Companies that build service machines for libraries, laboratories and clinics want to add shelves, bins or instruments to a robot without designing the robot. They need a square, self-driving wheeled base for indoor deliveries, sold bare, to which they bolt their own equipment.

It works all day among people, on hard, dry floors with door sills and short ramps. It must find its way, notice table edges and stairs, and stop safely. It must stand still on a ramp without power, and one person must be able to push it away after a fault. Some customers add a second stop button, or a small sensor of their own at the front. Batteries, wheels and motors should be replaceable with the customer's equipment still in place.

| Target or limit | Value |
|---|---|
| Volume | 200 a year |
| Payload | 50 kg, on M6 threads in the top |
| Payload's centre of mass, at rest | up to 75 mm ahead of or behind the middle |
| Speed | 1 m/s |
| Size | within 500 x 500 mm, top no higher than 350 mm |
| Turning on the spot | inside a 650 mm circle |
| Mass without payload | 50 kg at most |
| Running time | 6 h at a mean of 75 W |
| Floor, fully loaded | 5 degree ramps, 8 mm sills |
| Emergency stop, to ISO 13850 | within 350 mm from 1 m/s, load centred, its centre 125 mm over the top |
| Supply for the payload | 24 V nominal, 80 W |
| Customer's front sensor | four M3 screws, 52 mm across by 50 mm fore and aft |
| Cost | 4,500 euro to make; tooling under 10,000 euro in all |

---

## What 93 kg on a small footprint asks

The pieces add up to about 43 kg, and the data sheet says so: 38 kg, my first estimate, is 5 kg short. I calculate with 43, so 93 kg loaded.

- **Ramp:** 93 x 9.81 x sin 5° = 80 N, plus 47 N to accelerate at 0.5 m/s² and 18 N of rolling resistance: 144 N in all.
- **Sill:** a 75 mm caster at an 8 mm edge pushes back with 0.78 of its load.
- **Grip:** I count on a friction of 0.6, so the drive wheels must carry enough weight, empty and loaded.

## Choosing the layout

The body is 450 mm square with 65 mm corners. Two driven wheels stand across the middle, with a caster near each corner.

| Choice | Alternative | Why it loses |
|---|---|---|
| Drive axle in the middle | Axle 150 mm further back | Turning sweeps 828 mm instead of 583 |
| Drive wheels and casters on linked rockers | Sprung drive wheels | A spring giving the 208 N a tyre needs loaded would carry nearly all of the empty base's 211 N a side |
| Hub motors | Geared motors inboard | Battery and pivot towers stand 10 mm apart; the motors would take the battery's place |
| Welded sheet covers | Moulded covers | Tools for covers this size would break the tooling limit |
| 20 mm ABS top plate, 3.1 kg | The same in aluminium, 8 kg | It would bring the base to 48 of 50 kg |

## Six wheels that all keep their load

On each side a rocker carries the drive wheel and the front caster. A tie rod, 232 mm between its eyes, joins it to a hinged arm over the rear caster. The load splits by lever lengths, not by spring force.

The pivot stands 60 mm ahead of the axle. With the casters trailing, each tyre carries about 208 N, each front caster 138 N and each rear caster 110 N. The tyres then grip with 2 x 208 x 0.6 = 250 N.

- At 100 mm, with the same rod ratio, a tyre would carry about 100 N. Grip would be 120 N, too little for the ramp.
- At 35 mm, the rear casters would lift with the payload 35 x 93 / 50 = 65 mm ahead, short of the target. At 60 mm the figure is 112 mm.

Buffers end the free swing at 5.25 degrees each way. The wheel then stands 10 mm above or below the casters' line, enough for the sill.

## What each axis needs and has

| Axis | Needs | Has |
|---|---|---|
| Drive wheel, 140 mm | 5.0 N m on the ramp; 7.6 N m with both front casters at the sill | 8.5 N m rated, 25.5 peak |
| Wheel speed | 136 rpm at 1 m/s | 225 rpm |
| Brake | 80 N on the ramp | 2 x 5 N m / 0.07 m = 143 N |
| Rocker pivot | About 28 N m of bending in the pin, after reversing with the payload 75 mm ahead | 78 MPa in its 15.4 mm neck; 4.5 MPa on the outer bronze bush |
| Caster | About 190 N with the payload 75 mm off the middle | 490 N |
| Tie rod | About 2.2 kN for a moment, backing over a sill (estimate, to be tested) | 10 kN rod ends; in the rocker's pin it makes 2.2 kN x 34 mm = 75 N m, about 210 MPa, which hardened C45 bears |

The hub's axle has flats. A cap with four M6 screws clamps them into the rocker, so the hub comes out downward.

## Stopping without pitching

With the loaded centre of mass about 305 mm up, the rear casters lift at 9.81 x 60 / (305 - 80) = 2.6 m/s². The driver therefore ramps down at 2 m/s²: 250 mm from 1 m/s, in 0.5 s. The safety relay cuts the drives and closes the brakes after 0.6 s.

Taller loads, or loads up to 40 mm ahead of the middle, need a setting of 0.8 m/s and 1.5 m/s². Speed is held to 0.5 m/s down ramps and 0.3 m/s backward, less once the bumper is on. Backward, the front casters lift even with the load centred: from about 1.7 m/s² on the level and 0.8 m/s² down the ramp. Gentler backward stops have to be worked out and set, together with the bumper's travel.

## Carrying the payload past an open slot

The lidar needs a view all round, so a 52 mm slot separates the deck from the body. Only four 16 mm posts carry the deck across it. A 3 m/s² stop puts 150 N on the top, at most 37.5 N x 143 mm = 5.4 N m at a post's foot. Tightened to 12 N m, the shoulder stays closed beyond 15 N m.

The rear posts stand on towers that hold the rear arms' pins. The front posts stand on columns, on a bridge tied to the rockers' towers. Shell and mid cover carry no payload; the deck's lid is squeezed between top plate and deck carrier.

## Making 200 a year without tools

| Pieces | Material | Process and what it asks |
|---|---|---|
| Base, skirt, frame plate, bridges, hatches, relay bracket | S235, 4 mm; skirt 2 mm | Laser, folding; inside bend radius 4 mm; skirt rolled and welded on |
| Caster arms | S235, 8 mm | Laser, drilled, tapped |
| Carriers, axle caps, rear arms | 6061-T6 | Milled; same piece left and right |
| Towers | 6061-T6 bar | Sawn, drilled, reamed; the rear pair's rebate milled |
| Pivot and arm pins | C45 | Turned, hardened, ground; run-outs for the wheel |
| Bushes | Phosphor bronze | Turned in one chucking |
| Columns, posts, collars | 11SMnPb30 | Turned from bright bar |
| Covers | 5052, 2 mm | Rolled strip welded to laser-cut lids; the front sensor's four M3 threads tapped after painting |
| Deck carrier, lidar plate | 5052 | Laser |
| Battery mounts, panel, brackets under the deck | DC01, 2 mm; foam pads | Laser, folding; open corners |
| Top plate | ABS | Routed; 14 M6 inserts, and 8 turned 6061-T6 sleeves under its screws |
| Dock block, contacts | Acetal, brass | Milled; turned |
| Two circuit boards | FR4 | Etched, placed |

Hub motors, casters, battery, driver, computer, lidar, cameras, safety relay and connectors are bought.

## Power, sight and leads

A 25.6 V, 20 Ah battery holds 512 Wh. Less a tenth kept for releasing the brakes, it gives 6.1 h at 75 W. The payload has its own 5 A fuse and socket.

Two depth cameras and four drop sensors hang under the deck. The drop sensors look about 400 mm beyond the casters' swivels, further than the stopping distance. The stop button stands in a rear bay, open above and below, beside a socket for a second one.

Hub cables leave in slack bows for the rockers' swing. Deck leads part at three differently coded plugs. CAN and drop-sensor leads have different connectors, so they can't be swapped.

The customer's front sensor stands in the notch, which the mid cover walls off from the body. A slot 12 mm wide and high in the foot of the back wall lets the sensor's lead in, and on through the frame plate to the computer. The slot is open below, so the mid cover lifts off the lead.

## Building up, and taking out from below

Towers and front bridge go on the welded base, then rockers, rear bridge and rear arms. Computer, rear panel and frame plate follow. Hubs, hatches and battery enter from below. Lidar, covers, deck and top plate close it.

## Check against the brief

The load cells, bumper, hand release, stand, denser battery, gentler backward stops and wider gap between casters and skirt named below are not yet in the model that follows; all of them hold up its release.

| Target | Verdict |
|---|---|
| 200 a year | Met: no piece needs a dedicated forming tool |
| 50 kg, M6 | Threads met; whole load path to be tested |
| Centre 75 mm off | Met at rest on a level floor: 112 mm ahead, 126 behind, before the links' own weight. Nose down on the 5 degree ramp, (60 - 225 x tan 5°) x 93 / 50 = 75 mm ahead: no margin, and missed with the links' own weight or with load cells 39 mm high, which make it 71 mm. Nose up after backing, the front casters lift with the payload about 62 mm behind: missed; the remedy at the first weak spot keeps such loads off ramps |
| 1 m/s | Met on the level; held lower for tall or forward loads, backward, in turns and down ramps |
| Size | Met: 450 x 450 x 311 mm; 490 x 490 mm with the bumper, and the load cells may add 39 mm of height |
| Turning circle | Met: 583 mm, or 623 with the bumper |
| Mass | Met as modelled: about 43 kg; load cells, bumper, hand release and denser battery must stay within the other 7 kg |
| 6 h | Met by calculation only with a new battery, 6.1 h: a loss of 3% in capacity takes it below 6 h; the 75 W is to be measured. The pack must hold more in the same space, as towers and clamp leave it no room to grow; whether one can be had is to be checked, and the buyer has to say at what age it must still give 6 h |
| Ramp | Met by calculation with the load centred: 144 N of about 220 N in the worst case, starting up the ramp backward |
| 8 mm sill | To be tested: 217 N needed of 250 N |
| Emergency stop | 250 mm plus response; distance and ISO 13850 to be tested |
| Standing on a ramp | Met: 143 N against 80 N |
| Payload supply | Met: 5 A x 25.6 V = 128 W; it shortens the running time |
| Front sensor | Met: four M3 threads on 52 x 50 mm in an open notch, and a 12 mm slot into the body for the sensor's lead, which is laid in with deck, mid cover and shell off, as the computer is out of reach behind the shell |
| Finding its way, table edges, stairs | To be tested |
| Stopping safely among people | Missed: feet below the lidar's plane go unseen, and nothing keeps the base from driving with its load too far forward. Bumper and load cells have to be worked out, with the speeds that they allow |
| Pushing away | Met while the battery or charger supplies the brake release, against 18 N of rolling resistance on the level; missed with no supply, when 143 N must be overcome. The brakes need a hand release, reached from outside, that keeps the drives dead while it is open; its room in the hub has to be worked out |
| Service under the payload | Missed until there is a locking stand for 100 kg: battery, hubs, casters, driver and safety relay come out from below, but only with the base raised. How it is lifted, and where the stand bears clear of hatches and wheels, has to be worked out. Boards and their two fuses need the top off |
| Cost | Neither making nor tooling is costed, nor are the load cells, bumper, hand release and denser battery: both sums are due before release; sheet covers, shared left and right pieces and bought drives serve it |

Weak spots, all open:

- On the move the load belongs within 40 mm of the middle. Further ahead, a stop can lift the rear casters, and at sills grip runs out and the body can pitch onto its buffers. Down the 5 degree ramp, a stop at 1 m/s² lifts the rear casters from (60 - 225 x (tan 5° + 1 / 9.81)) x 93 / 50 = 32 mm ahead, and sooner with the links' own weight. Load cells under the top plate must keep the drives off when the load's moment is over that of 50 kg at 40 mm, and the base off ramps from that lower limit. At 39 mm high they raise the loaded centre by 39 x 53 / 93 = 22 mm, top plate included: the lower limit falls to 25 mm, and the stop has to be worked out anew.
- Pressed hard into the buffers, a caster wheel comes within about half a millimetre of the skirt (estimate, to be tested). Softer buffers or a trail over 20 mm must not be fitted. The skirt must stand further out or the buffers give less, by an amount to be worked out with play and tolerances.
- There is no bumper. Beside and behind the base, only the lidar's plane is watched for obstacles. Feet below it go unseen: a pressure-sensitive bumper all round must trip the safety relay. At 20 mm it makes the base 490 mm wide and turns in 583 + 40 = 623 mm; the dock must reach over it, to contacts about 25 mm behind its face. From 0.3 m/s backward, even a stop at 2 m/s² takes 0.3² / (2 x 2) = 22.5 mm, more than its whole depth: speed backward and in turns must fall until the base stops within its travel.

design.py (build123d, millimetres) builds the pieces and their assembly, and ends with product, the parts list, where each made piece names the folder of its shop programs. Its other words: bodies: what moves as one, the first standing still; joins: how the copies of a body hold; joints: a tree, each at 0 in the pose drawn; stops: copies that meet at the end of a range; loops: pins that close a linkage; rolls: how it runs on the floor; cables: drawn only; order: each copy with the way it comes from, and how far; show: about six seconds of the product at work; along: threaded on before the wire is fixed; carries: the load of its use; yearly: how many are made in a year; spec: the ratings, loads, sizes and flows of such a product; drives: what moves each axis; tools: tool points with their payload. Part 1 of 3:

FILE: design.py
"""Square indoor delivery base for 50 kg: two braked hub motors and four casters on linked rockers, a lidar in the slot under the deck.

The front, with the notch, faces -y. The wheel axis runs along x.
"""

import math

from build123d import *


# ---------------------------------------------------------------- covers
SKIN_T = 2  # welded 5052 sheet
EDGE_R = 1.5  # the dressed top edge of each cover
BODY, BODY_R = 450, 65
SKIRT, SKIRT_R, SKIRT_T = 440, 63, 2
SKIRT_Z, SKIRT_H = 25, 33
SKIRT_GAP, WELD_LAND, WELD_PITCH = 1, 30, 190  # the skirt is welded to eight lands of the base plate, and clears it elsewhere
SHELL_Z, SHELL_TOP = 52, 170
MID, MID_R, MID_TOP = 442, 61, 210
DECK_Z, DECK_TOP = 262, 291
TOP, TOP_R, TOP_H = 390, 36, 20
NOTCH_W = 60
NOTCH_BACK = -158
SENSOR_LEAD = 12  # width and height of the slot for the lead of the customer's front sensor
LEDGE_HOLE_D = 2.5  # tapped M3 after painting, for that sensor
LEDGE_HOLES = [(x, y) for x in (-26, 26) for y in (-217, -167)]
LEDGE_WINDOW, LEDGE_WINDOW_Y = (292, 334), 13
BAY_W, BAY_Y = 160, 197  # the stop button's bay in the rear of the deck, open above and below
VENT, VENT_X, VENT_Z, VENT_PITCH, VENT_ROWS = (40, 4), 132, 125, 10, 6  # in the rear wall
CUP_BORE = 14
CUP_FLOOR, CUP_SEAT, CUP_PLAY, CUP_FLANGE_T, CUP_HOLE = 6, 10.5, 0.5, 2, 7  # a metal sleeve in each large hole takes the screw's clamp
INSERT_D, INSERT_L = 7, 12  # M6, in each payload hole
BOLT_RELIEF, SCREW_RELIEF = (16, 7), (10, 3)  # under the top plate, over the heads on the deck
HOLE_PITCH_X, HOLE_PITCH_Y = 75, 73
CUP_X, CUP_Y = 184.5, 178
PAYLOAD_X, PAYLOAD_Y = 165, 154

CLEAR = {3: 3.4, 4: 4.5, 5: 5.5, 6: 6.6, 8: 9}  # ISO 273 medium
PITCH = {3: 0.5, 4: 0.7, 5: 0.8, 6: 1, 8: 1.25}
CLINCH = {4: (5.4, 7.9, 2), 6: (8.7, 11, 4)}  # hole, body, height
STANDOFF_HOLE, STANDOFF_L = 4.2, 10
COUNTERSINK = 9  # ISO 10642 M4


def pair(x, y):
    return [(-x, y), (x, y)]


def four(x, y, cx=0, cy=0):
    return [(cx + i * x, cy + j * y) for j in (-1, 1) for i in (-1, 1)]


def fore_and_aft(points):
    """Points of the rear half, after the same turned round to the front."""
    return [(-x, -y) for x, y in points] + list(points)


CUPS = four(1.5 * HOLE_PITCH_X, CUP_Y) + four(CUP_X, HOLE_PITCH_Y)
INSERTS = four(1.5 * HOLE_PITCH_X, PAYLOAD_Y) + four(HOLE_PITCH_X / 2, PAYLOAD_Y) + four(PAYLOAD_X, HOLE_PITCH_Y) + pair(PAYLOAD_X, 0)

# ---------------------------------------------------------------- running gear
# On each side a rocker couples the drive wheel with the front caster, and a tie rod couples the rocker with the hinged arm of the rear caster.
# The rear casters stay down in the emergency stop with the 50 kg centred, and at rest with it up to 105 ahead of the middle.
WHEEL_D, WHEEL_W, TRACK = 140, 45, 370
AXLE_Z = WHEEL_D / 2
AXLE_D, AXLE_FLATS, AXLE_BORE = 16, 12, 7.5  # the hub motor's axle
BRAKE_D = 84
PIVOT_Y = -60  # nearer the axle than the front caster: the drive wheels carry about half of the weight, empty or laden
CARRIER_X, CARRIER_W, CARRIER_H, CARRIER_R = 130, 32, 40, 6
CARRIER_NOSE, CARRIER_TAIL, NOSE_STEP = -109, 52, (8, 7)  # the step under the nose lets the caster swing past
CAP_L, CAP_T, CAP_R, CAP_GAP = 48, 10, 3, 0.5
CAP_SCREWS, CAP_THREAD = four(8, 16), 15
ARM_T, ARM_ROOT, ARM_R = 8, -55, 4
ARM_SCREWS, ARM_THREAD = pair(8, -102) + pair(8, -78), 14
HINGE_Y, HINGE_Z = 192, 114
REAR_ARM_W, REAR_ARM_T, REAR_ARM_R, BOSS = 60, 12, 3, 28
HORN, HORN_R, HORN_TOP, ROOT_R = (13, 24), 3, 10, 1.5  # on carrier and rear arm; the rod's screw goes in from either side
EYES = [(-37, 119), (HINGE_Y, 154)]  # y and z of the rod's ends: the arm turns 0.9 times as far as the rocker
EYE_D, EYE_W, BALL_D, BALL_W, EYE_REACH, EYE_THREAD = 24, 9, 15.9, 12, 36, 17  # ISO 12240-4 series K, 8 mm
ROD_L = 190  # M8, 15 deep in each rod end
SHIM_D, SHIM_T, SHIM_SEAT = 14, 1, 14.2  # DIN 988: it lies flush in the horn, and keeps the ball's narrow face out of the aluminium
PIN_BORE, PIN_D, PIN_PRESS, PIN_THREAD = 16, 15.93, 0.05, 16  # pressing closes the bush by 0.025, which leaves 0.045 of play
PIN_SPIGOT, PIN_FLANGE_T, END_PLAY = 19, 2, 0.3
RUN_OUT_D, RUN_OUT_W = 15.4, 1.5  # for the grinding wheel, on both sides of the pin's flange
BUSH_SEAT, BUSH_PRESS, BUSH_L, BUSH_FLANGE_T = 20, 0.06, 14, 2
THRUST_D = 25  # the flanges of pin and bush, and the collar
COLLAR_H, COLLAR_RECESS, COLLAR_BORE = 5, 1.5, 16.2
TOWER, TOWER_Y, TOWER_SCREWS, TOWER_THREAD, TIE_Z = (20, 60), -75, [(0, -22), (0, 22)], 14, 122
REAR_TOWER_H, REAR_TOWER_FRONT, REAR_TOWER_BACK, REAR_TOWER_BOLT_Y = 70, 123, 208, 168
BUFFER_D, BUFFER_H, BUFFER_STUD, BUFFER_X, BUFFER_Y = 20, 17, 8, 126, 38
STOP_POST_D, STOP_POST_THREAD = 16, 11
CASTER_X, FRONT_CASTER_Y, REAR_CASTER_Y = 155, -155, 150
CASTER_H, CASTER_D, CASTER_W, CASTER_TRAIL = 100, 75, 22, 20
CASTER_PLATE, CASTER_PLATE_T, CASTER_HOLES = 64, 3, 48
CASTER_OPENING, CORNER_CUT = (134, 128), 115  # longer fore and aft, for the swing into the buffers; the openings run out at the corners of the base plate
HUB_OPENINGS = {TRACK / 2: (52, WHEEL_D + 4), 158: (30, BRAKE_D + 6), 135: (54, 52)}  # at x: wheel, brake and axle cap, which come out downward
HUB_CABLE_D, CLIP_WALL, CLIP_W, CLIP_REACH, CLIP_MOUTH = 7, 1, 10, 10, 5.5
CLIP_X, CLIP_Y = 90, 76
LEAD_IN = 0.5

# ---------------------------------------------------------------- frame
PLATE_T = 4
BRIDGE_T, BRIDGE_BEND_R = 4, 4
SHEET_T, SHEET_BEND_R = 2, 2
BASE_Z = 29
BASE_TOP = BASE_Z + PLATE_T
SHELF_TOP = CASTER_H + BRIDGE_T
FRAME_TOP = SHELL_TOP - SKIN_T
FRAME_Z = FRAME_TOP - PLATE_T
FRAME, FRAME_TAB = 324, (244, 178)  # the tab lies on both rear towers: its width and its rear edge
BRIDGE_W, ARM_BAY_Y, WING_Y = 284, 112, 179
WEB_Y, WEB_FOOT_Y = 74, 51
ARCH_W, ARCH_TOP = 216, 78
LEG_Y, LEG_FOOT_Y, LEG_W = 190, 214, 160
LEG_WINDOW, LEG_WINDOW_Z = (104, 36), 70
LEG_BOLTS = pair(60, 204)
BRIDGE_BOLTS = pair(125, 60) + LEG_BOLTS
FRONT_BOLTS = [(x, -y) for x, y in LEG_BOLTS]
FRONT_BRIDGE_W, TIE_EDGE = 220, 10
HATCH, HATCH_OPENING, HATCH_Y, HATCH_SCREWS = (188, 116), (160, 104), 133, four(87, 48)  # under each bridge
HATCH_Z, HATCHES = BASE_Z - PLATE_T, fore_and_aft([(0, HATCH_Y)])
BATTERY_EARS, BATTERY_SCREWS = (208, 76), four(94, 28)  # of the hatch under the battery
COLUMN_X, POST_Y = 100, 135
COLUMN_D, POST_D, POST_STUD, M8_THREAD = 20, 16, 18, 17
RELIEF_D, RELIEF_W = 6.2, 2.5
TOMMY_D, TOMMY_Z = 5, 20
DECK_CARRIER, DECK_CARRIER_T, DECK_WINDOW = (400, 390), 5, (230, 190)
DECK_CARRIER_Z = DECK_TOP - SKIN_T - DECK_CARRIER_T
DECK_SCREWS = four(135, 110)
LEDGE_SCREWS = four(154, 40) + four(154, 125)
MID_SPACERS = four(132, 105)
CASTERS = pair(CASTER_X, FRONT_CASTER_Y) + pair(CASTER_X, REAR_CASTER_Y)
CASTER_BOLTS = four(CASTER_HOLES / 2, CASTER_HOLES / 2)

CARRIER_Z = CASTER_H - CARRIER_H
CAP_Z = AXLE_Z - AXLE_FLATS / 2 - CAP_T
PIVOT_Z = CARRIER_Z + CARRIER_H / 2
PIN_X, ARM_PIN_X = [x - width / 2 - BUSH_FLANGE_T - PIN_FLANGE_T for x, width in ((CARRIER_X, CARRIER_W), (CASTER_X, REAR_ARM_W))]
PIN_L, ARM_PIN_L = [PIN_FLANGE_T + width + 2 * BUSH_FLANGE_T + END_PLAY + COLLAR_RECESS for width in (CARRIER_W, REAR_ARM_W)]
TOWER_X, TOWER_H = PIN_X - TOWER[0] / 2, FRAME_Z - BASE_TOP
REAR_TOWER_X, REAR_TOWER_Z, REBATE_Y = ARM_PIN_X - TOWER[0] / 2, FRAME_Z - REAR_TOWER_H, WING_Y + 1
TOWERS, BUFFERS = pair(TOWER_X, TOWER_Y), pair(BUFFER_X, BUFFER_Y)
COLUMNS, REAR_POSTS, REAR_TOWER_BOLTS = pair(COLUMN_X, -POST_Y), pair(REAR_TOWER_X, POST_Y), pair(REAR_TOWER_X, REAR_TOWER_BOLT_Y)
POSTS = COLUMNS + REAR_POSTS
TIE_Y = TOWER_Y - TOWER[1] / 2
ROD_X = CARRIER_X + HORN[0] / 2 + BALL_W / 2  # outside the carrier's horn, inside the arm's
ROD_SPAN, ROD_SLOPE = math.dist(*EYES), math.degrees(math.atan2(EYES[1][1] - EYES[0][1], EYES[1][0] - EYES[0][0]))
BUFFER_GAP, BUFFER_ARM = PIVOT_Z - BASE_TOP - BUFFER_H, BUFFER_Y + BUFFER_D / 2 - PIVOT_Y  # from the pivot to the far rim of each buffer
STOP_POST_L = FRAME_Z - PIVOT_Z - BUFFER_GAP - BUFFER_H
# The rocker's swing to each buffer lets the drive wheel stand 10 above or below the line of the casters.
ROCK = round(math.degrees(math.atan2(BUFFER_GAP, BUFFER_ARM) - math.asin(CARRIER_H / 2 / math.hypot(BUFFER_GAP, BUFFER_ARM))), 2)
COLUMN_L = FRAME_Z - SHELF_TOP
POST_L = DECK_CARRIER_Z - FRAME_TOP
LID_SPACER_L = MID_TOP - SKIN_T - FRAME_TOP

# ---------------------------------------------------------------- battery and electrics
BATTERY = (160, 140, 126)
PAD_T, PAD_GAP = 8, 5.5  # foam, squeezed by 31%
FLOOR_PAD, CLAMP_PAD = (120, 86), (140, 64)  # the lower is larger by what the battery weighs, so that both give alike
BATTERY_Z = BASE_Z + SHEET_T + PAD_GAP
BATTERY_TOP = BATTERY_Z + BATTERY[2]
BATTERY_SOCKET, BATTERY_DATA = (60, 56), (42, 46)
BATTERY_WINDOW = (168, 148)
TRAY_PLAY, TRAY_H, TRAY_SCREWS = 1.5, 20, four(68, 50)
TRAY = [side + TRAY_PLAY + 2 * SHEET_T for side in BATTERY[:2]]
CLAMP_L, CLAMP_W, CLAMP_H, CLAMP_SCREWS = 210, 76, 13, four(96, 20)
BOARD_T, BOARD_R = 1.6, 3
CONTROL_BOARD, CONTROL_HOLES = (96, 58), four(43, 24)
CONTROL_Z = FRAME_TOP + STANDOFF_L
CONTROL_PLUGS = {"rear left": (-30, -22), "front left": (-17, -22), "usb": (0, -22), "front right": (17, -22), "rear right": (30, -22),
                 "can": (-28, 22), "stop": (-14, 22), "power": (5, 22), "battery": (28, 22)}
POWER_BOARD, POWER_AT, POWER_HOLES = (122, 70), (-27, 115), four(56, 30)
POWER_Z = FRAME_Z + STANDOFF_L
POWER_PLUGS = {"computer": (-44, -28), "control": (-14, -28), "safety": (32, -28), "socket": (-54, 14), "dock": (-54, 0), "release": (16, 5), "charge": (46, 27)}
POWER_TERMINALS = {"battery": -16, "drive minus": -6.5, "drive plus": 5, "switch": 14.5}  # y along the board's right edge
POWER_STANDOFFS = [(POWER_AT[0] + x, POWER_AT[1] + y) for x, y in POWER_HOLES]
GROMMET_HOLE, GROMMET_LIP = 32, 2.5
FRAME_GROMMETS = pair(69, -104) + pair(108, 84) + [(58, 120)]
SHELF_GROMMETS = pair(58, 116)
LID_GROMMETS = pair(124, 163)  # in the lidar's shadow of the rear posts; the deck's plugs pass through them
DRIVER, DRIVER_SCREWS = (110, 76, 32), four(62, 16)
HUB_SOCKET = (61, 30, 15)  # x, y and top, on each side of the driver
RESISTOR, RESISTOR_AT, RESISTOR_SCREWS = (14.2, 49, 15), (-22, 122), fore_and_aft([(10.7, 19.85)])  # the 50 W housing and its two holes
COMPUTER, COMPUTER_Y, COMPUTER_SCREWS = (116, 84, 45), -156, four(65, 14)
CONTACTOR, CONTACTOR_AT, CONTACTOR_SCREWS = (32, 40, 34), (12, 116), [(0, -26), (0, 26)]
SAFETY, SAFETY_BACK, SAFETY_STEP = (120, 100, 22.5), 4, 30  # the usual housing; it lies on its side, and its terminals are set back
RAIL_W, RAIL_DEPTH, RAIL_HAT, RAIL_T, RAIL_L = 35, 7.5, 27, 1, 38  # EN 60715 TH35-7.5
RAIL_X, RAIL_SLOT, RAIL_SCREWS = -50, (25, 5.2), [(0, 15), (0, 28)]  # y and height over the hatch
RELAY_FOOT, RELAY_BRACKET_W = 26, 44
RELAY_SCREWS = [(x - RAIL_X, y) for x, y in DRIVER_SCREWS if x < 0]  # both hatches have the same holes
CONVERTER, CONVERTER_AT, CONVERTER_SCREWS = (32, 50, 20), (127, -28), [(0, -31), (0, 31)]
LIDAR, LIDAR_Y, LIDAR_SCREWS, LIDAR_SPACER_L = 77, -111, four(29, 29), 35
LIDAR_PLATE, LIDAR_SPACERS, LIDAR_PORT = (106, 74), four(47, 26), 16
ANTENNA_WING = 35
LIDAR_PLATE_Z = FRAME_TOP + LIDAR_SPACER_L
# Two depth cameras and the drop sensors hang under the deck, over the lidar's plane, and look out through the slot.
# One camera sees the floor from 110 ahead of the shell. The other looks from 21 degrees down to 37 up, past the deck's edge: it sees what
# overhangs at 610 from 460 ahead, and at 910 from 860. Each drop sensor's spot lies 60 outside the wheels and 400 beyond the casters.
CAMERA, CAMERA_AT, CAMERA_SCREWS = (56, 12, 18), (-32, -186), pair(20, 0)
UP_CAMERA_AT, UP_TILT, UP_REACH, UP_DROP = (32, -178), 8, 15, 34
SENSOR, SENSORS_AT, SENSOR_SCREWS, SENSOR_SPLAY = (34, 12, 18), four(160, 180), pair(11, 0), 15
TILT, BRACKET_REACH, BRACKET_FOOT, BRACKET_DROP, BRACKET_SCREWS, BRACKET_PORT = 35, 25, 7, 23, pair(10, 0), 12
# The stop button stands free in its bay, 1 inside the outline: a hand strikes and turns it from behind, above or below, and no wall or dock does.
STOP_H, STOP_Z, STOP_HOLE = 28, 264, 22.5
STOP_FACE = BODY / 2 - 1 - STOP_H
STOP_BRACKET, STOP_SCREWS = (156, 30, 38), pair(30, 178)  # width, foot and leg
LOOP_AT, OUTLET_AT, JACK_HOLE = (58, STOP_Z), (-58, STOP_Z), 8.2  # the socket for a second button, and the payload's supply
# All leads between frame and deck part at three M12 plugs, each coded differently, under the window of the deck carrier.
DECK_PORTS, SOCKET_FACE, M12_HOLE = {"camera": (-34, STOP_Z), "power": (0, STOP_Z), "signal": (34, STOP_Z)}, 100, 16.2
SOCKET_BRACKET, SOCKET_SCREWS = (100, 24, 36), pair(17, 115)
ANTENNA_AT, ANTENNA_D, ANTENNA_HOLE = (-72, -103), 36, 12.5
PANEL, PANEL_Z, PANEL_DEPTH = (200, 101), 110.5, 31
PANEL_SCREWS = four(66, 8, 0, 80)  # x and height
PANEL_PORTS = {"network": (-72, 138, 22.5), "usb": (-43, 138, 18.5), "release": (-14, 138, 22.5), "reset": (14, 146, 12.5), "switch": (42, 138, 22.5),
               "fuse": (76, 138, 12.5), "charge": (-57, 115, JACK_HOLE), "payload fuse": (14, 115, 12.5), "charge fuse": (76, 115, 12.5)}
BLOCK, BLOCK_Z, BLOCK_R, BLOCK_SCREWS, BLOCK_COUNTERBORE = (100, 24, 20), 78, 4, pair(42, 0), (8, 12)
CONTACTS, CONTACT_D, CONTACT_FLATS, CONTACT_L, CONTACT_SINK, CONTACT_THREAD = pair(22, 0), 19.8, 17, 16, 8, 10
CONTACT_SEAT, CONTACT_SEAT_R = (22, CONTACT_FLATS + 0.2), 4.5  # keys the head by its flats
LUG_D, LUG_T, LUG_REACH, LUG_POCKET, LUG_SINK = 13, 1, 10, (58, 14), 4  # the pocket keeps the lugs from turning, and from the panel
WAVE_T = 0.5
SHANK_D, SHANK_HOLE, SHANK_L = 8, 8.2, BLOCK[2] - CONTACT_SINK - LUG_SINK + WAVE_T
CONTACT_SLOT = (66, 20)

BOTTOM = (Align.CENTER, Align.CENTER, Align.MIN)


def shifted(points, at):
    return [(x + at[0], y + at[1]) for x, y in points]


HATCH_HOLES = [p for at in HATCHES for p in shifted(HATCH_SCREWS, at)]
DRIVER_HOLES = shifted(DRIVER_SCREWS, (0, HATCH_Y))
RESISTOR_HOLES = shifted(RESISTOR_SCREWS, RESISTOR_AT)
CLIP_HOLES = pair(CLIP_X + CLIP_REACH, CLIP_Y)
COMPUTER_HOLES = shifted(COMPUTER_SCREWS, (0, COMPUTER_Y))
CONTACTOR_HOLES = shifted(CONTACTOR_SCREWS, CONTACTOR_AT)
CONVERTER_HOLES = shifted(CONVERTER_SCREWS, CONVERTER_AT)
TOWER_HOLES = [p for at in TOWERS for p in shifted(TOWER_SCREWS, at)]
ARM_HOLES = shifted(CASTER_BOLTS, CASTERS[1])
SPLAYS = [-SENSOR_SPLAY, SENSOR_SPLAY, 180 + SENSOR_SPLAY, 180 - SENSOR_SPLAY]
BRACKETS = [Pos(*at, DECK_CARRIER_Z) * Rot(0, 0, a) for at, a in zip([CAMERA_AT, *SENSORS_AT], [0, *SPLAYS])]
UP_BRACKET = Pos(*UP_CAMERA_AT, DECK_CARRIER_Z)
BRACKET_HOLES = [tuple((place * Pos(*p)).position)[:2] for place in [*BRACKETS, UP_BRACKET] for p in BRACKET_SCREWS]
BASE_M4 = HATCH_HOLES + CLIP_HOLES + BATTERY_SCREWS
DECK_M4 = DECK_SCREWS + BRACKET_HOLES + STOP_SCREWS + SOCKET_SCREWS
FRAME_M4 = LEDGE_SCREWS + MID_SPACERS + CLAMP_SCREWS
FRAME_M3 = shifted(LIDAR_SPACERS, (0, LIDAR_Y)) + CONVERTER_HOLES


# ================================================================ shared sketches and features
def up(points, z):
    return [Pos(x, y, z) for x, y in points]


def down(points, z):
    return [Pos(x, y, z) * Rot(180, 0, 0) for x, y in points]


def circles(points, d, mode=Mode.SUBTRACT):
    """Circles in the open sketch."""
    with Locations(*points):
        Circle(d / 2, mode=mode)


def strip(line, t, r):
    """The section of a folded sheet, from the corners of its middle line."""
    with BuildSketch(mode=Mode.PRIVATE) as section:
        with BuildLine():
            FilletPolyline(*line, radius=r + t / 2)
        trace(line_width=t)
    return section.sketch


def hoop(size, r, t):
    """The plan of a strip rolled to a rounded square."""
    with BuildSketch(mode=Mode.PRIVATE) as plan:
        RectangleRounded(size, size, r)
        RectangleRounded(size - 2 * t, size - 2 * t, r - t, mode=Mode.SUBTRACT)
    return plan.sketch


def half_section(points):
    """The half section of a round piece about z, from (radius, z)."""
    with BuildSketch(Plane.XZ, mode=Mode.PRIVATE) as section:
        Polygon(*points, align=None)
    return section.sketch


def top_rim(piece):
    return piece.faces().sort_by(Axis.Z)[-1].outer_wire().edges()


def tapped_blind(d, thread):
    """Half section of a blind tapped hole from z = 0 downward: chamfer, thread, tap drill and its point."""
    core, deep = tap_drill(d) / 2, thread + 3 * PITCH[d]
    return [(d / 2 + LEAD_IN, 0), (d / 2, -LEAD_IN), (d / 2, -thread), (core, -thread), (core, -deep), (0, -deep - core / math.tan(math.radians(59)))]


def tap_drill(d):
    return {3: 2.5, 4: 3.3, 5: 4.2, 6: 5, 8: 6.8}[d]


def pan(width, length, height, t, r):
    """A floor with four flanges and open corners, to its outside sizes."""
    edge = t + r + 1
    with BuildPart(mode=Mode.PRIVATE) as piece:
        for plane, across, along in ((Plane.XZ, width, length), (Plane.YZ, length, width)):
            side = (across - t) / 2
            extrude(plane * strip([(-side, height), (-side, t / 2), (side, t / 2), (side, height)], t, r), amount=along / 2 - edge, both=True)
    return piece.part


# ================================================================ covers
def make_skirt():
    with BuildPart() as piece:
        extrude(hoop(SKIRT, SKIRT_R, SKIRT_T), amount=SKIRT_H, dir=(0, 0, 1))
    return piece.part


def make_shell_wall():
    with BuildPart() as piece:
        extrude(hoop(BODY, BODY_R, SKIN_T), amount=FRAME_TOP - SHELL_Z, dir=(0, 0, 1))
        with BuildSketch(Plane.XZ.offset(-BODY / 2)):
            with Locations((0, PANEL_Z - SHELL_Z)):  # window of the port panel
                RectangleRounded(PANEL[0] - 4 * SHEET_T, PANEL[1] - 4 * SHEET_T, 6)
            with Locations((0, VENT_Z - SHELL_Z)), GridLocations(2 * VENT_X, VENT_PITCH, 2, VENT_ROWS):
                SlotOverall(*VENT)
        extrude(amount=SKIN_T, mode=Mode.SUBTRACT)
    return piece.part


def make_shell_ledge():
    with BuildPart() as piece:
        with BuildSketch():
            RectangleRounded(BODY, BODY, BODY_R)
            with Locations((0, LEDGE_WINDOW_Y)):
                RectangleRounded(*LEDGE_WINDOW, 10, mode=Mode.SUBTRACT)
            circles(LEDGE_HOLES, LEDGE_HOLE_D)
            circles(LEDGE_SCREWS, CLEAR[4])
        extrude(amount=SKIN_T)
        fillet(top_rim(piece), EDGE_R)
    return piece.part


MID_WALL_H = MID_TOP - SKIN_T - SHELL_TOP


def make_mid_wall():
    with BuildPart() as piece:
        extrude(hoop(MID, MID_R, SKIN_T), amount=MID_WALL_H, dir=(0, 0, 1))
        with Locations((0, -MID / 2)):
            Box(NOTCH_W, 4 * SKIN_T, MID_WALL_H, align=BOTTOM, mode=Mode.SUBTRACT)
    return piece.part


def make_notch_liner():
    side, back, front = (NOTCH_W + SKIN_T) / 2, SKIN_T / 2, SKIN_T - MID / 2 - NOTCH_BACK
    with BuildPart() as piece:
        extrude(strip([(-side, front), (-side, back), (side, back), (side, front)], SKIN_T, SHEET_BEND_R), amount=MID_WALL_H, dir=(0, 0, 1))
        with BuildSketch(Plane.XZ.offset(-SKIN_T)):  # open below, so that the mid cover lifts off the sensor's lead
            SlotOverall(2 * SENSOR_LEAD, SENSOR_LEAD, rotation=90)
        extrude(amount=SKIN_T, mode=Mode.SUBTRACT)
    return piece.part


def make_mid_lid():
    with BuildPart() as piece:
        with BuildSketch():
            RectangleRounded(MID, MID, MID_R)
        extrude(amount=SKIN_T)
        fillet(top_rim(piece), EDGE_R)
        with BuildSketch():
            with Locations((0, NOTCH_BACK)):
                RectangleRounded(NOTCH_W, MID / 2, SHEET_BEND_R, align=(Align.CENTER, Align.MAX))
            with Locations((0, LIDAR_Y)):
                RectangleRounded(LIDAR + 3, LIDAR + 3, 10)
            circles(POSTS, POST_D + 2, Mode.ADD)
            circles(MID_SPACERS, CLEAR[4], Mode.ADD)
            circles([ANTENNA_AT], ANTENNA_D + 4, Mode.ADD)
            circles(LID_GROMMETS, GROMMET_HOLE, Mode.ADD)
        extrude(amount=SKIN_T, mode=Mode.SUBTRACT)
    return piece.part


def deck_plan():
    """The deck's outline, with the stop button's bay."""
    with BuildSketch(mode=Mode.PRIVATE) as plan:
        RectangleRounded(BODY, BODY, BODY_R)
        with Locations((0, BAY_Y)):
            Rectangle(BAY_W, BODY, align=(Align.CENTER, Align.MIN), mode=Mode.SUBTRACT)
        fillet(plan.vertices().group_by(Axis.Y)[-1].filter_by_position(Axis.X, -BAY_W / 2 - 1, BAY_W / 2 + 1), SHEET_BEND_R + SKIN_T)
    return plan.sketch


def make_deck_wall():
    """Its ends are folded in, as the sides of the bay."""
    with BuildPart() as piece:
        with BuildSketch():
            add(deck_plan())
            offset(amount=-SKIN_T, mode=Mode.SUBTRACT)
            with Locations((0, BAY_Y)):
                Rectangle(BAY_W + 4 * SKIN_T, 2 * SKIN_T, align=(Align.CENTER, Align.MAX), mode=Mode.SUBTRACT)
        extrude(amount=DECK_TOP - SKIN_T - DECK_Z)
    return piece.part


def make_deck_lid():
    with BuildPart() as piece:
        with BuildSketch():
            RectangleRounded(BODY, BODY, BODY_R)
            circles(CUPS, CUP_HOLE)
            circles(DECK_SCREWS, CLEAR[4])
            circles(POSTS, POST_D)
        extrude(amount=SKIN_T)
        fillet(top_rim(piece), EDGE_R)
        extrude(deck_plan(), amount=SKIN_T, dir=(0, 0, 1), mode=Mode.INTERSECT)
    return piece.part


def make_top_sheet():
    with BuildPart() as piece:
        with BuildSketch():
            RectangleRounded(TOP, TOP, TOP_R)
            circles(INSERTS, INSERT_D)
        extrude(amount=TOP_H)
        fillet(top_rim(piece), EDGE_R)
        with Locations(*up(CUPS, TOP_H)):
            CounterBoreHole(CUP_SEAT / 2, CUP_BORE / 2, TOP_H - CUP_FLOOR)
        for places, (d, deep) in ((POSTS, BOLT_RELIEF), (DECK_SCREWS, SCREW_RELIEF)):
            with Locations(*places):
                Cylinder(d / 2, deep, align=BOTTOM, mode=Mode.SUBTRACT)
    return piece.part


def make_screw_cup():
    bore, shank, flange, top = CUP_HOLE / 2, (CUP_SEAT - CUP_PLAY) / 2, (CUP_BORE - CUP_PLAY) / 2, CUP_FLOOR + CUP_FLANGE_T
    with BuildPart() as piece:
        revolve(half_section([(bore, 0), (shank - LEAD_IN, 0), (shank, LEAD_IN), (shank, CUP_FLOOR), (flange, CUP_FLOOR), (flange, top), (bore, top)]), Axis.Z)
    return piece.part


# ================================================================ frame
def make_base_plate():
    inset = SKIRT_T + SKIRT_GAP
    with BuildPart() as piece:
        with BuildSketch():
            RectangleRounded(SKIRT - 2 * inset, SKIRT - 2 * inset, SKIRT_R - inset)
            with Locations(Rot(0, 0, 0), Rot(0, 0, 90)), GridLocations(WELD_PITCH, 0, 2, 1):
                Rectangle(WELD_LAND, SKIRT - 2 * SKIRT_T)
            for x, opening in HUB_OPENINGS.items():
                with Locations(*pair(x, 0)):
                    RectangleRounded(*opening, 6, mode=Mode.SUBTRACT)
            with Locations(*HATCHES):
                RectangleRounded(*HATCH_OPENING, 4, mode=Mode.SUBTRACT)
            RectangleRounded(*BATTERY_WINDOW, 6, mode=Mode.SUBTRACT)
            with Locations(*CASTERS):
                SlotOverall(*CASTER_OPENING, rotation=90, mode=Mode.SUBTRACT)
            with Locations(*four(SKIRT / 2, SKIRT / 2)):
                Rectangle(SKIRT - 2 * CORNER_CUT, SKIRT - 2 * CORNER_CUT, mode=Mode.SUBTRACT)
            circles(FRONT_BOLTS + BRIDGE_BOLTS + TOWER_HOLES, CLEAR[6])
            circles(BUFFERS, 6)
            circles(BASE_M4, 4)
        extrude(amount=PLATE_T)
    return piece.part


def make_hatch():
    """It carries the motor driver or the safety relay, which come out downward with it."""
    with BuildPart() as piece:
        with BuildSketch():
            RectangleRounded(*HATCH, 8)
            circles(DRIVER_SCREWS, 4)
        extrude(amount=PLATE_T)
        with Locations(*down(HATCH_SCREWS, 0)):
            CounterSinkHole(CLEAR[4] / 2, COUNTERSINK / 2, counter_sink_angle=90)
    return piece.part


def make_battery_hatch():
    """It carries the battery in its tray, which comes out downward with it."""
    with BuildPart() as piece:
        with BuildSketch():
            RectangleRounded(*TRAY, 6)
            RectangleRounded(*BATTERY_EARS, 6)
            circles(TRAY_SCREWS, 4)
        extrude(amount=PLATE_T)
        with Locations(*down(BATTERY_SCREWS, 0)):
            CounterSinkHole(CLEAR[4] / 2, COUNTERSINK / 2, counter_sink_angle=90)
    return piece.part


def make_front_bridge():
    """A shelf between the rockers, on one leg; its rear flange is tied to both towers. z = 0 is the top of the shelf."""
    half, floor = BRIDGE_T / 2, BASE_TOP - SHELF_TOP
    flange, leg, tie = TIE_Y - half, half - LEG_Y, TIE_Z - SHELF_TOP
    line = [(-LEG_FOOT_Y, floor + half), (leg, floor + half), (leg, -half), (flange, -half), (flange, tie + TIE_EDGE)]
    with BuildPart() as piece:
        extrude(Plane.YZ * strip(line, BRIDGE_T, BRIDGE_BEND_R), amount=FRONT_BRIDGE_W / 2, both=True)
        with BuildSketch():  # the leg stands between the casters
            with Locations((LEG_W / 2, -WING_Y)):
                RectangleRounded(LEG_W, LEG_W, 2, align=(Align.MIN, Align.MAX))
            mirror(about=Plane.YZ)
            circles(FRONT_BOLTS, CLINCH[6][0], Mode.ADD)
            circles(COLUMNS, CLEAR[8], Mode.ADD)
            circles(COMPUTER_HOLES, 4, Mode.ADD)
        extrude(amount=floor, mode=Mode.SUBTRACT)
        with BuildSketch(Plane.XZ.offset(-TIE_Y)):
            circles(pair(TOWER_X, tie), CLINCH[6][0], Mode.ADD)
        extrude(amount=BRIDGE_T, mode=Mode.SUBTRACT)
    return piece.part


def make_bridge():
    """A hat section across the rear, with a rear tower on each wing. z = 0 is the top of its shelf."""
    half, floor = BRIDGE_T / 2, BASE_TOP - SHELF_TOP
    web, leg = WEB_Y + half, LEG_Y - half
    line = [(WEB_FOOT_Y, floor + half), (web, floor + half), (web, -half), (leg, -half), (leg, floor + half), (LEG_FOOT_Y, floor + half)]
    with BuildPart() as piece:
        extrude(Plane.YZ * strip(line, BRIDGE_T, BRIDGE_BEND_R), amount=BRIDGE_W / 2, both=True)
        with BuildSketch():  # the outer leg stands between the casters, and the wings between their arms
            with Locations((LEG_W / 2, WING_Y), (ARM_PIN_X, ARM_BAY_Y)):
                RectangleRounded(BRIDGE_W, BRIDGE_W, 2, align=(Align.MIN, Align.MIN))
            mirror(about=Plane.YZ)
        extrude(amount=floor, mode=Mode.SUBTRACT)
        with BuildSketch(Plane.XZ.offset(-WEB_FOOT_Y)):  # the web stands on two feet, with an arch for the cables
            with Locations((0, ARCH_TOP - SHELF_TOP)):
                RectangleRounded(ARCH_W, ARCH_W, 10, align=(Align.CENTER, Align.MAX))
        extrude(amount=WEB_FOOT_Y - WEB_Y - BRIDGE_T, mode=Mode.SUBTRACT)
        with BuildSketch(Plane.XZ.offset(-LEG_Y)), Locations((0, -SHELF_TOP)):
            with Locations((0, LEG_WINDOW_Z)):
                RectangleRounded(*LEG_WINDOW, 5)
            circles(PANEL_SCREWS, 4, Mode.ADD)
        extrude(amount=BRIDGE_T, mode=Mode.SUBTRACT)
        with BuildSketch():
            circles(BRIDGE_BOLTS, CLINCH[6][0], Mode.ADD)
            circles(REAR_POSTS + REAR_TOWER_BOLTS, CLEAR[8], Mode.ADD)
            circles(SHELF_GROMMETS, GROMMET_HOLE, Mode.ADD)
            circles(CONTACTOR_HOLES, 4, Mode.ADD)
            circles(RESISTOR_HOLES, 3, Mode.ADD)
        extrude(amount=floor, mode=Mode.SUBTRACT)
    return piece.part


def make_frame_plate():
    with BuildPart() as piece:
        with BuildSketch():
            RectangleRounded(FRAME, FRAME, 12)
            RectangleRounded(*FRAME_TAB, 6, align=(Align.CENTER, Align.MIN))
            RectangleRounded(*BATTERY_WINDOW, 6, mode=Mode.SUBTRACT)
            circles(POSTS + REAR_TOWER_BOLTS, CLEAR[8])
            circles(TOWER_HOLES + BUFFERS, CLEAR[6])
            circles(FRAME_GROMMETS, GROMMET_HOLE)
            circles(POWER_STANDOFFS, STANDOFF_HOLE)
            circles(FRAME_M4, 4)
            circles(FRAME_M3, 3)
        extrude(amount=PLATE_T)
    return piece.part


def rod_section(d, length, thread, deep):
    """Half section of a chamfered rod with a tapped hole in each end."""
    r, hole = d / 2, tapped_blind(thread, deep)
    outside = [(r - LEAD_IN, 0), (r, LEAD_IN), (r, length - LEAD_IN), (r - LEAD_IN, length)]
    return half_section([(x, -z) for x, z in hole[::-1]] + outside + [(x, length + z) for x, z in hole])


def make_column():
    with BuildPart() as piece:
        revolve(rod_section(COLUMN_D, COLUMN_L, 8, M8_THREAD), Axis.Z)
    return piece.part


def make_post():
    r = POST_D / 2
    stud = [(0, -POST_STUD), (3, -POST_STUD), (4, 1 - POST_STUD), (4, -RELIEF_W), (RELIEF_D / 2, -RELIEF_W), (RELIEF_D / 2, 0)]  # M8
    shank = [(r - LEAD_IN, 0), (r, LEAD_IN), (r, POST_L - LEAD_IN), (r - LEAD_IN, POST_L)]
    with BuildPart() as piece:
        revolve(half_section(stud + shank + [(x, POST_L + z) for x, z in tapped_blind(8, M8_THREAD)]), Axis.Z)
        with Locations((0, 0, TOMMY_Z)):  # for the bar that tightens it
            Cylinder(TOMMY_D / 2, POST_D, rotation=(0, 90, 0), mode=Mode.SUBTRACT)
    return piece.part


def make_deck_carrier():
    with BuildPart() as piece:
        with BuildSketch():
            RectangleRounded(*DECK_CARRIER, 40)
            RectangleRounded(*DECK_WINDOW, 30, mode=Mode.SUBTRACT)
            circles(POSTS, CLEAR[8])
            circles(CUPS, CLINCH[6][0])
            circles(DECK_M4, 4)
        extrude(amount=DECK_CARRIER_T)
    return piece.part


# ================================================================ rockers
CAP_SEAT = AXLE_Z - AXLE_FLATS / 2 + CAP_GAP - CARRIER_Z
AXLE_SEAT = AXLE_Z + AXLE_FLATS / 2 - CARRIER_Z
CAP_POCKET, AXLE_CHANNEL = CAP_L + 2, AXLE_D + 0.2


def bore_across(d, width, y, z):
    """A bore along x through the open part, with a lead-in at both ends."""
    r, end = d / 2, width / 2
    half = [(0, end), (r + LEAD_IN, end), (r, end - LEAD_IN)]
    revolve(Pos(0, y, z) * Rot(0, 90, 0) * half_section(half + [(x, -h) for x, h in half[::-1]]), Axis((0, y, z), (1, 0, 0)), mode=Mode.SUBTRACT)


def tap(places, d, depth):
    """Blind tapped holes in the open part, each along -z of its place."""
    with BuildPart(mode=Mode.PRIVATE) as hole:
        revolve(half_section([(0, 0), *tapped_blind(d, depth)]), Axis.Z)
    with Locations(*places):
        add(hole.part, mode=Mode.SUBTRACT)


def horn(piece, foot, y, z):
    """A lever on the open part's top face at height foot, tapped across for the rod's screw at y, z, with a shim's seat in each side."""
    with BuildPart(mode=Mode.PRIVATE) as lever:
        with BuildSketch(Plane.XY.offset(foot)), Locations((0, y)):
            RectangleRounded(*HORN, HORN_R)
        extrude(amount=z + HORN_TOP - foot)
        with Locations((0, y, z)):
            Cylinder(4, HORN[0], rotation=(0, 90, 0), mode=Mode.SUBTRACT)  # M8
        with Locations(*up(pair((HORN[0] - SHIM_T) / 2, y), z)):
            Cylinder(SHIM_SEAT / 2, SHIM_T, rotation=(0, 90, 0), mode=Mode.SUBTRACT)
    add(lever.part)
    root = piece.edges().filter_by_position(Axis.Z, foot - 0.1, foot + 0.1).filter_by_position(Axis.Y, y - HORN[1] / 2 - 0.1, y + HORN[1] / 2 + 0.1)
    fillet(root.filter_by_position(Axis.X, -HORN[0] / 2 - 0.1, HORN[0] / 2 + 0.1), ROOT_R)


def make_carrier():
    """The rocker's beam. y = 0 is the hub's axle."""
    with BuildPart() as piece:
        with BuildSketch(), Locations((0, CARRIER_NOSE)):
            RectangleRounded(CARRIER_W, CARRIER_TAIL - CARRIER_NOSE, CARRIER_R, align=(Align.CENTER, Align.MIN))
        extrude(amount=CARRIER_H)
        horn(piece, CARRIER_H, EYES[0][0], EYES[0][1] - CARRIER_Z)
        with Locations((0, CARRIER_NOSE)):
            Box(CARRIER_W, *NOSE_STEP, align=(Align.CENTER, Align.MIN, Align.MIN), mode=Mode.SUBTRACT)
        Box(CARRIER_W, CAP_POCKET, CAP_SEAT, align=BOTTOM, mode=Mode.SUBTRACT)
        Box(CARRIER_W, AXLE_CHANNEL, AXLE_SEAT, align=BOTTOM, mode=Mode.SUBTRACT)  # takes the 16 mm axle by its upper flat
        with Locations(*up(CAP_SCREWS, CAP_SEAT)):
            Cylinder(3, CAP_THREAD, align=BOTTOM, mode=Mode.SUBTRACT)
            Cylinder(tap_drill(6) / 2, CARRIER_H, align=BOTTOM, mode=Mode.SUBTRACT)
        bore_across(BUSH_SEAT, CARRIER_W, PIVOT_Y, CARRIER_H / 2)
        tap(up(ARM_SCREWS, CARRIER_H), 6, ARM_THREAD)
    return piece.part

def make_caster_arm():
    """From the carrier's top to the front caster, as it lies on the right; on the left it is turned over."""
    (x, y), half, side = CASTERS[1], CASTER_PLATE / 2, CARRIER_W / 2
    with BuildPart() as piece:
        with BuildSketch() as plan:
            Polygon((CARRIER_X - side, ARM_ROOT), (CARRIER_X - side, CARRIER_NOSE), (x - half, y - half), (x + half, y - half), (x + half, y + half), (CARRIER_X + side, ARM_ROOT), align=None)
            fillet(plan.vertices(), ARM_R)
            circles(shifted(ARM_SCREWS, (CARRIER_X, 0)), CLEAR[6])
            circles(ARM_HOLES, 6)
        extrude(amount=ARM_T)
    return piece.part


def make_tower():
    """It stands between base plate and frame plate, and holds the rocker's pin."""
    with BuildPart() as piece:
        Box(*TOWER, TOWER_H, align=BOTTOM)
        bore_across(PIN_BORE, TOWER[0], PIVOT_Y - TOWER_Y, PIVOT_Z - BASE_TOP)
        with Locations((0, 0, TIE_Z - BASE_TOP)):
            Cylinder(CLEAR[6] / 2, TOWER[1], rotation=(90, 0, 0), mode=Mode.SUBTRACT)
        tap(down(TOWER_SCREWS, 0) + up(TOWER_SCREWS, TOWER_H), 6, TOWER_THREAD)
    return piece.part


REAR_ARM_FRONT, BOSS_Y = -CASTER_PLATE / 2, HINGE_Y - REAR_CASTER_Y
REAR_ARM_BACK = BOSS_Y + BOSS / 2


def make_rear_arm():
    """The same on both sides. Its origin is the middle of the caster's plate."""
    with BuildPart() as piece:
        with BuildSketch(), Locations((0, REAR_ARM_FRONT)):
            RectangleRounded(REAR_ARM_W, REAR_ARM_BACK - REAR_ARM_FRONT, REAR_ARM_R, align=(Align.CENTER, Align.MIN))
        extrude(amount=BOSS)
        with BuildSketch(Plane.YZ) as above_plate:
            with Locations((BOSS_Y - BOSS / 2, REAR_ARM_T)):
                Rectangle(2 * CASTER_PLATE, BOSS, align=(Align.MAX, Align.MIN))
            fillet(above_plate.vertices(), ROOT_R)
        extrude(amount=REAR_ARM_W, both=True, mode=Mode.SUBTRACT)
        horn(piece, BOSS, BOSS_Y, EYES[1][1] - CASTER_H)
        bore_across(BUSH_SEAT, REAR_ARM_W, BOSS_Y, HINGE_Z - CASTER_H)
        with Locations(*CASTER_BOLTS):
            Cylinder(3, BOSS, align=BOTTOM, mode=Mode.SUBTRACT)  # M6
    return piece.part


REAR_TOWER_SCREWS, REBATE_H = [(0, POST_Y), (0, REAR_TOWER_BOLT_Y)], SHELF_TOP - REAR_TOWER_Z


def make_rear_tower():
    """It stands with its rebate on the bridge's wing, under frame plate and post, and holds the rear arm's pin."""
    with BuildPart() as piece:
        with Locations((0, REAR_TOWER_FRONT)):
            Box(TOWER[0], REAR_TOWER_BACK - REAR_TOWER_FRONT, REAR_TOWER_H, align=(Align.CENTER, Align.MIN, Align.MIN))
            Box(TOWER[0], REBATE_Y - REAR_TOWER_FRONT, REBATE_H, align=(Align.CENTER, Align.MIN, Align.MIN), mode=Mode.SUBTRACT)
        bore_across(PIN_BORE, TOWER[0], HINGE_Y, HINGE_Z - REAR_TOWER_Z)
        tap(down(REAR_TOWER_SCREWS, REBATE_H) + up(REAR_TOWER_SCREWS, REAR_TOWER_H), 8, M8_THREAD)
    return piece.part


def pin(length):
    """z = 0 is the face of the tower."""
    seat, flange, journal, neck = (PIN_BORE + PIN_PRESS) / 2, THRUST_D / 2, PIN_D / 2, RUN_OUT_D / 2
    spigot = [(0, -PIN_SPIGOT), (seat - LEAD_IN, -PIN_SPIGOT), (seat, 1.5 - PIN_SPIGOT), (seat, -RUN_OUT_W), (neck, -RUN_OUT_W), (neck, 0), (flange, 0)]
    shaft = [(flange, PIN_FLANGE_T), (neck, PIN_FLANGE_T), (neck, PIN_FLANGE_T + RUN_OUT_W), (journal, PIN_FLANGE_T + RUN_OUT_W), (journal, length - LEAD_IN), (journal - LEAD_IN, length)]
    with BuildPart() as piece:
        revolve(half_section(spigot + shaft + [(x, length + z) for x, z in tapped_blind(6, PIN_THREAD)]), Axis.Z)
    return piece.part


def make_pivot_pin():
    return pin(PIN_L)


def make_arm_pin():
    return pin(ARM_PIN_L)


def make_rod_end():
    """Bought. The ball turns about x, and the shank points along z."""
    with BuildPart() as piece:
        Cylinder(EYE_D / 2, EYE_W, rotation=(0, 90, 0))
        revolve(half_section([(0, 9), (EYE_W / 2, 9), (6.25, 14), (6.25, EYE_REACH - 5), (8, EYE_REACH - 5), (8, EYE_REACH), (0, EYE_REACH)]), Axis.Z)
        Sphere(BALL_D / 2 + 0.03, rotation=(0, 90, 0), mode=Mode.SUBTRACT)
        with Locations((0, 0, EYE_REACH)):
            Hole(4, EYE_THREAD)
    return piece.part


def make_rod_ball():
    with BuildPart() as piece:
        Sphere(BALL_D / 2, rotation=(0, 90, 0))
        Box(BALL_W, BALL_D, BALL_D, mode=Mode.INTERSECT)
        Cylinder(4, BALL_W, rotation=(0, 90, 0), mode=Mode.SUBTRACT)
    return piece.part


def make_tie_rod():
    return round_unit([(4, -ROD_L), (4, 0)])


def make_axle_cap():
    with BuildPart() as piece:
        with BuildSketch():
            RectangleRounded(CARRIER_W, CAP_L, CAP_R)
            circles(CAP_SCREWS, CLEAR[6])
        extrude(amount=CAP_T)
    return piece.part


def make_bush():
    """z = 0 is the underside of its flange."""
    bore, seat, flange = PIN_BORE / 2, (BUSH_SEAT + BUSH_PRESS) / 2, THRUST_D / 2
    outside = [(seat - LEAD_IN, -BUSH_L), (seat, 1.5 - BUSH_L), (seat, 0), (flange, 0), (flange, BUSH_FLANGE_T)]
    inside = [(bore + LEAD_IN, BUSH_FLANGE_T), (bore, BUSH_FLANGE_T - LEAD_IN), (bore, -BUSH_L)]
    with BuildPart() as piece:
        revolve(half_section(outside + inside), Axis.Z)
    return piece.part


def make_stop_post():
    with BuildPart() as piece:
        revolve(rod_section(STOP_POST_D, STOP_POST_L, 6, STOP_POST_THREAD), Axis.Z)
    return piece.part


def make_collar():
    with BuildPart() as piece:
        Cylinder(THRUST_D / 2, COLLAR_H, align=BOTTOM)
        chamfer(top_rim(piece), LEAD_IN)
        with Locations((0, 0, COLLAR_H)):
            CounterBoreHole(CLEAR[6] / 2, COLLAR_BORE / 2, COLLAR_RECESS)
    return piece.part


def ring(outer, bore, height):
    with BuildPart() as piece:
        Cylinder(outer / 2, height, align=BOTTOM)
        Hole(bore / 2)
    return piece.part


# ================================================================ battery mounts, brackets, panel and boards
def make_battery_tray():
    with BuildPart() as piece:
        add(pan(*TRAY, TRAY_H, SHEET_T, SHEET_BEND_R))
        with Locations(*TRAY_SCREWS):
            Hole(CLEAR[4] / 2)
    return piece.part


def make_battery_clamp():
    side = (CLAMP_W - SHEET_T) / 2
    with BuildPart() as piece:
        extrude(Plane.YZ * strip([(-side, CLAMP_H), (-side, SHEET_T / 2), (side, SHEET_T / 2), (side, CLAMP_H)], SHEET_T, SHEET_BEND_R), amount=CLAMP_L / 2, both=True)
        with Locations(*CLAMP_SCREWS):
            Hole(CLEAR[4] / 2)
        with Locations(*CONTROL_HOLES):
            Hole(STANDOFF_HOLE / 2)
    return piece.part


def flat(size, r, t, holes=(), d=0):
    """A rounded rectangle of sheet with one size of hole."""
    with BuildPart() as piece:
        with BuildSketch():
            RectangleRounded(*size, r)
            if holes:
                circles(holes, d)
        extrude(amount=t)
    return piece.part


def make_floor_pad():
    return flat(FLOOR_PAD, 5, PAD_T)


def make_clamp_pad():
    return flat(CLAMP_PAD, 5, PAD_T)


def make_lidar_plate():
    with BuildPart() as piece:
        with BuildSketch():
            with Locations((-ANTENNA_WING / 2, 0)):  # the antenna stands on it too, so that no lead holds the mid cover
                RectangleRounded(LIDAR_PLATE[0] + ANTENNA_WING, LIDAR_PLATE[1], 6)
            circles(LIDAR_SCREWS + LIDAR_SPACERS, CLEAR[3])
            circles([(0, 0)], LIDAR_PORT)
            circles(shifted([ANTENNA_AT], (0, -LIDAR_Y)), ANTENNA_HOLE)
        extrude(amount=SHEET_T)
    return piece.part


def make_power_board():
    return flat(POWER_BOARD, BOARD_R, BOARD_T, POWER_HOLES, 3.2)


def make_control_board():
    return flat(CONTROL_BOARD, BOARD_R, BOARD_T, CONTROL_HOLES, 3.2)


# At a bracket's knee y runs up the leg, and z the way that the sensor looks.
BRACKET_KNEE, UP_KNEE = [Pos(0, -reach, -SHEET_T / 2) * Rot(90 + tilt, 0, 0) for reach, tilt in ((BRACKET_REACH, TILT), (UP_REACH, -UP_TILT))]
BRACKET_FACE, UP_FACE = [knee * Pos(0, -drop, SHEET_T / 2) for knee, drop in ((BRACKET_KNEE, BRACKET_DROP), (UP_KNEE, UP_DROP))]


def optical_bracket(bend, face, screws):
    """z = 0 is the underside of the deck carrier, y = 0 the line of its screws."""
    knee, tip = bend.position, (face * Pos(0, -CAMERA[2] / 2, -SHEET_T / 2)).position
    with BuildPart() as piece:
        extrude(Plane.YZ * strip([(BRACKET_FOOT, knee.Z), (knee.Y, knee.Z), (tip.Y, tip.Z)], SHEET_T, SHEET_BEND_R), amount=CAMERA[0] / 2, both=True)
        with Locations(*BRACKET_SCREWS):
            Hole(CLEAR[4] / 2, SHEET_T)
        with BuildSketch(Plane(face)):
            Circle(BRACKET_PORT / 2)
            circles(screws, CLEAR[3], Mode.ADD)
        extrude(amount=-SHEET_T, mode=Mode.SUBTRACT)
    return piece.part


def make_sensor_bracket():
    """For the camera that looks down, or a drop sensor."""
    return optical_bracket(BRACKET_KNEE, BRACKET_FACE, CAMERA_SCREWS + SENSOR_SCREWS)


def make_camera_bracket():
    """For the camera that looks up."""
    return optical_bracket(UP_KNEE, UP_FACE, CAMERA_SCREWS)


def hanging_panel(size, face, way, screws, ports):
    """An angle under the deck carrier, whose underside is z = 0. Its leg's outside lies at y = face, and looks along way. ports: x, height and diameter."""
    (width, foot, leg), half = size, SHEET_T / 2
    middle = face - way * half
    with BuildPart() as piece:
        extrude(Plane.YZ * strip([(face - way * foot, -half), (middle, -half), (middle, -leg)], SHEET_T, SHEET_BEND_R), amount=width / 2, both=True)
        with Locations(*screws):
            Hole(CLEAR[4] / 2, SHEET_T)
        with BuildSketch(Plane.XZ.offset(-middle)):
            for x, z, d in ports:
                circles([(x, z - DECK_CARRIER_Z)], d, Mode.ADD)
        extrude(amount=half, both=True, mode=Mode.SUBTRACT)
    return piece.part


def make_stop_bracket():
    return hanging_panel(STOP_BRACKET, STOP_FACE, 1, STOP_SCREWS, [(0, STOP_Z, STOP_HOLE), (*LOOP_AT, JACK_HOLE), (*OUTLET_AT, M12_HOLE)])


def make_socket_bracket():
    return hanging_panel(SOCKET_BRACKET, SOCKET_FACE, -1, SOCKET_SCREWS, [(*at, M12_HOLE) for at in DECK_PORTS.values()])


def make_relay_bracket():
    """x = 0 is the face that the rail is screwed to."""
    half = BRIDGE_T / 2
    with BuildPart() as piece:
        extrude(Plane.XZ * strip([(-half, RAIL_L), (-half, half), (-RELAY_FOOT, half)], BRIDGE_T, BRIDGE_BEND_R), amount=RELAY_BRACKET_W / 2, both=True)
        with Locations(*RELAY_SCREWS):
            Hole(CLEAR[4] / 2)
        with BuildSketch(Plane.YZ):
            circles(RAIL_SCREWS, 4, Mode.ADD)
        extrude(amount=-BRIDGE_T, mode=Mode.SUBTRACT)
    return piece.part


def on_panel(x, z):
    """Where a point of the robot's rear lies on the panel, seen from outside."""
    return (-x, z - PANEL_Z)


def make_port_panel():
    with BuildPart() as piece:
        add(pan(*PANEL, PANEL_DEPTH, SHEET_T, SHEET_BEND_R))
        with BuildSketch():
            for x, z, d in PANEL_PORTS.values():
                circles([on_panel(x, z)], d, Mode.ADD)
            circles([on_panel(*p) for p in PANEL_SCREWS], CLEAR[4], Mode.ADD)
            with Locations(on_panel(0, BLOCK_Z)):
                SlotOverall(*CONTACT_SLOT)
                circles(BLOCK_SCREWS, CLINCH[4][0], Mode.ADD)
        extrude(amount=SHEET_T, mode=Mode.SUBTRACT)
    return piece.part


def make_contact_block():
    with BuildPart() as piece:
        with BuildSketch():
            RectangleRounded(*BLOCK[:2], BLOCK_R)
            circles(CONTACTS, SHANK_HOLE)
        extrude(amount=BLOCK[2])
        with BuildSketch(Plane.XY.offset(BLOCK[2])), Locations(*CONTACTS):
            RectangleRounded(*CONTACT_SEAT, CONTACT_SEAT_R)
        extrude(amount=-CONTACT_SINK, mode=Mode.SUBTRACT)
        with BuildSketch():
            SlotOverall(*LUG_POCKET)
        extrude(amount=LUG_SINK, mode=Mode.SUBTRACT)
        with Locations(*up(BLOCK_SCREWS, BLOCK[2])):
            CounterBoreHole(CLEAR[4] / 2, BLOCK_COUNTERBORE[0] / 2, BLOCK_COUNTERBORE[1])
    return piece.part


def make_dock_contact():
    """z = 0 is the underside of its head. The lug is screwed down on the brass; a wave washer under the head draws it against the block."""
    r, shank = CONTACT_D / 2, SHANK_D / 2
    outside = [(shank - LEAD_IN, -SHANK_L), (shank, LEAD_IN - SHANK_L), (shank, 0), (r - LEAD_IN, 0), (r, LEAD_IN), (r, CONTACT_L - 1), (r - 1, CONTACT_L), (0, CONTACT_L)]
    with BuildPart() as piece:
        revolve(half_section([(x, -SHANK_L - z) for x, z in tapped_blind(4, CONTACT_THREAD)[::-1]] + outside), Axis.Z)
        with GridLocations(0, CONTACT_FLATS + r, 1, 2):
            Box(CONTACT_D, r, CONTACT_L, align=BOTTOM, mode=Mode.SUBTRACT)
    return piece.part


# ================================================================ bought hub motor (z points outboard from the middle of the tyre)
HUB_SHOULDER = CARRIER_X + CARRIER_W / 2 - TRACK / 2
HUB_END = HUB_SHOULDER - CARRIER_W - 2
HUB_BEARING, HUB_SPAN = (17, 35, 10), 10  # 6003, and half the room between the two
DISC_Z, DISC_T, DISC_D, DISC_BORE = -27, 2, 76, 28  # the brake's friction disc, splined on a boss of the drum
HUB_RACE, HUB_CORE, HUB_GAP, HUB_MAGNET, HUB_RIM, HUB_STACK = 26, 22, 102, 112, 120, 22


def make_hub_axle():
    seat, out = HUB_BEARING[0] / 2, HUB_SPAN + HUB_BEARING[2]
    outside = [(AXLE_D / 2, HUB_END), (AXLE_D / 2, HUB_SHOULDER), (10, HUB_SHOULDER), (10, -out), (seat, -out), (seat, -HUB_SPAN), (HUB_CORE / 2, -HUB_SPAN), (HUB_CORE / 2, HUB_SPAN), (seat, HUB_SPAN), (seat, out - 1)]
    with BuildPart() as piece:
        revolve(half_section(outside + [(0, out - 1), (0, 0), (AXLE_BORE / 2, 0), (AXLE_BORE / 2, HUB_END)]), Axis.Z)
        with Locations(*[(x, 0, HUB_END) for x, _ in pair(AXLE_FLATS / 2 + 2, 0)]):
            Box(4, AXLE_D, HUB_SHOULDER - HUB_END, align=BOTTOM, mode=Mode.SUBTRACT)
    return piece.part
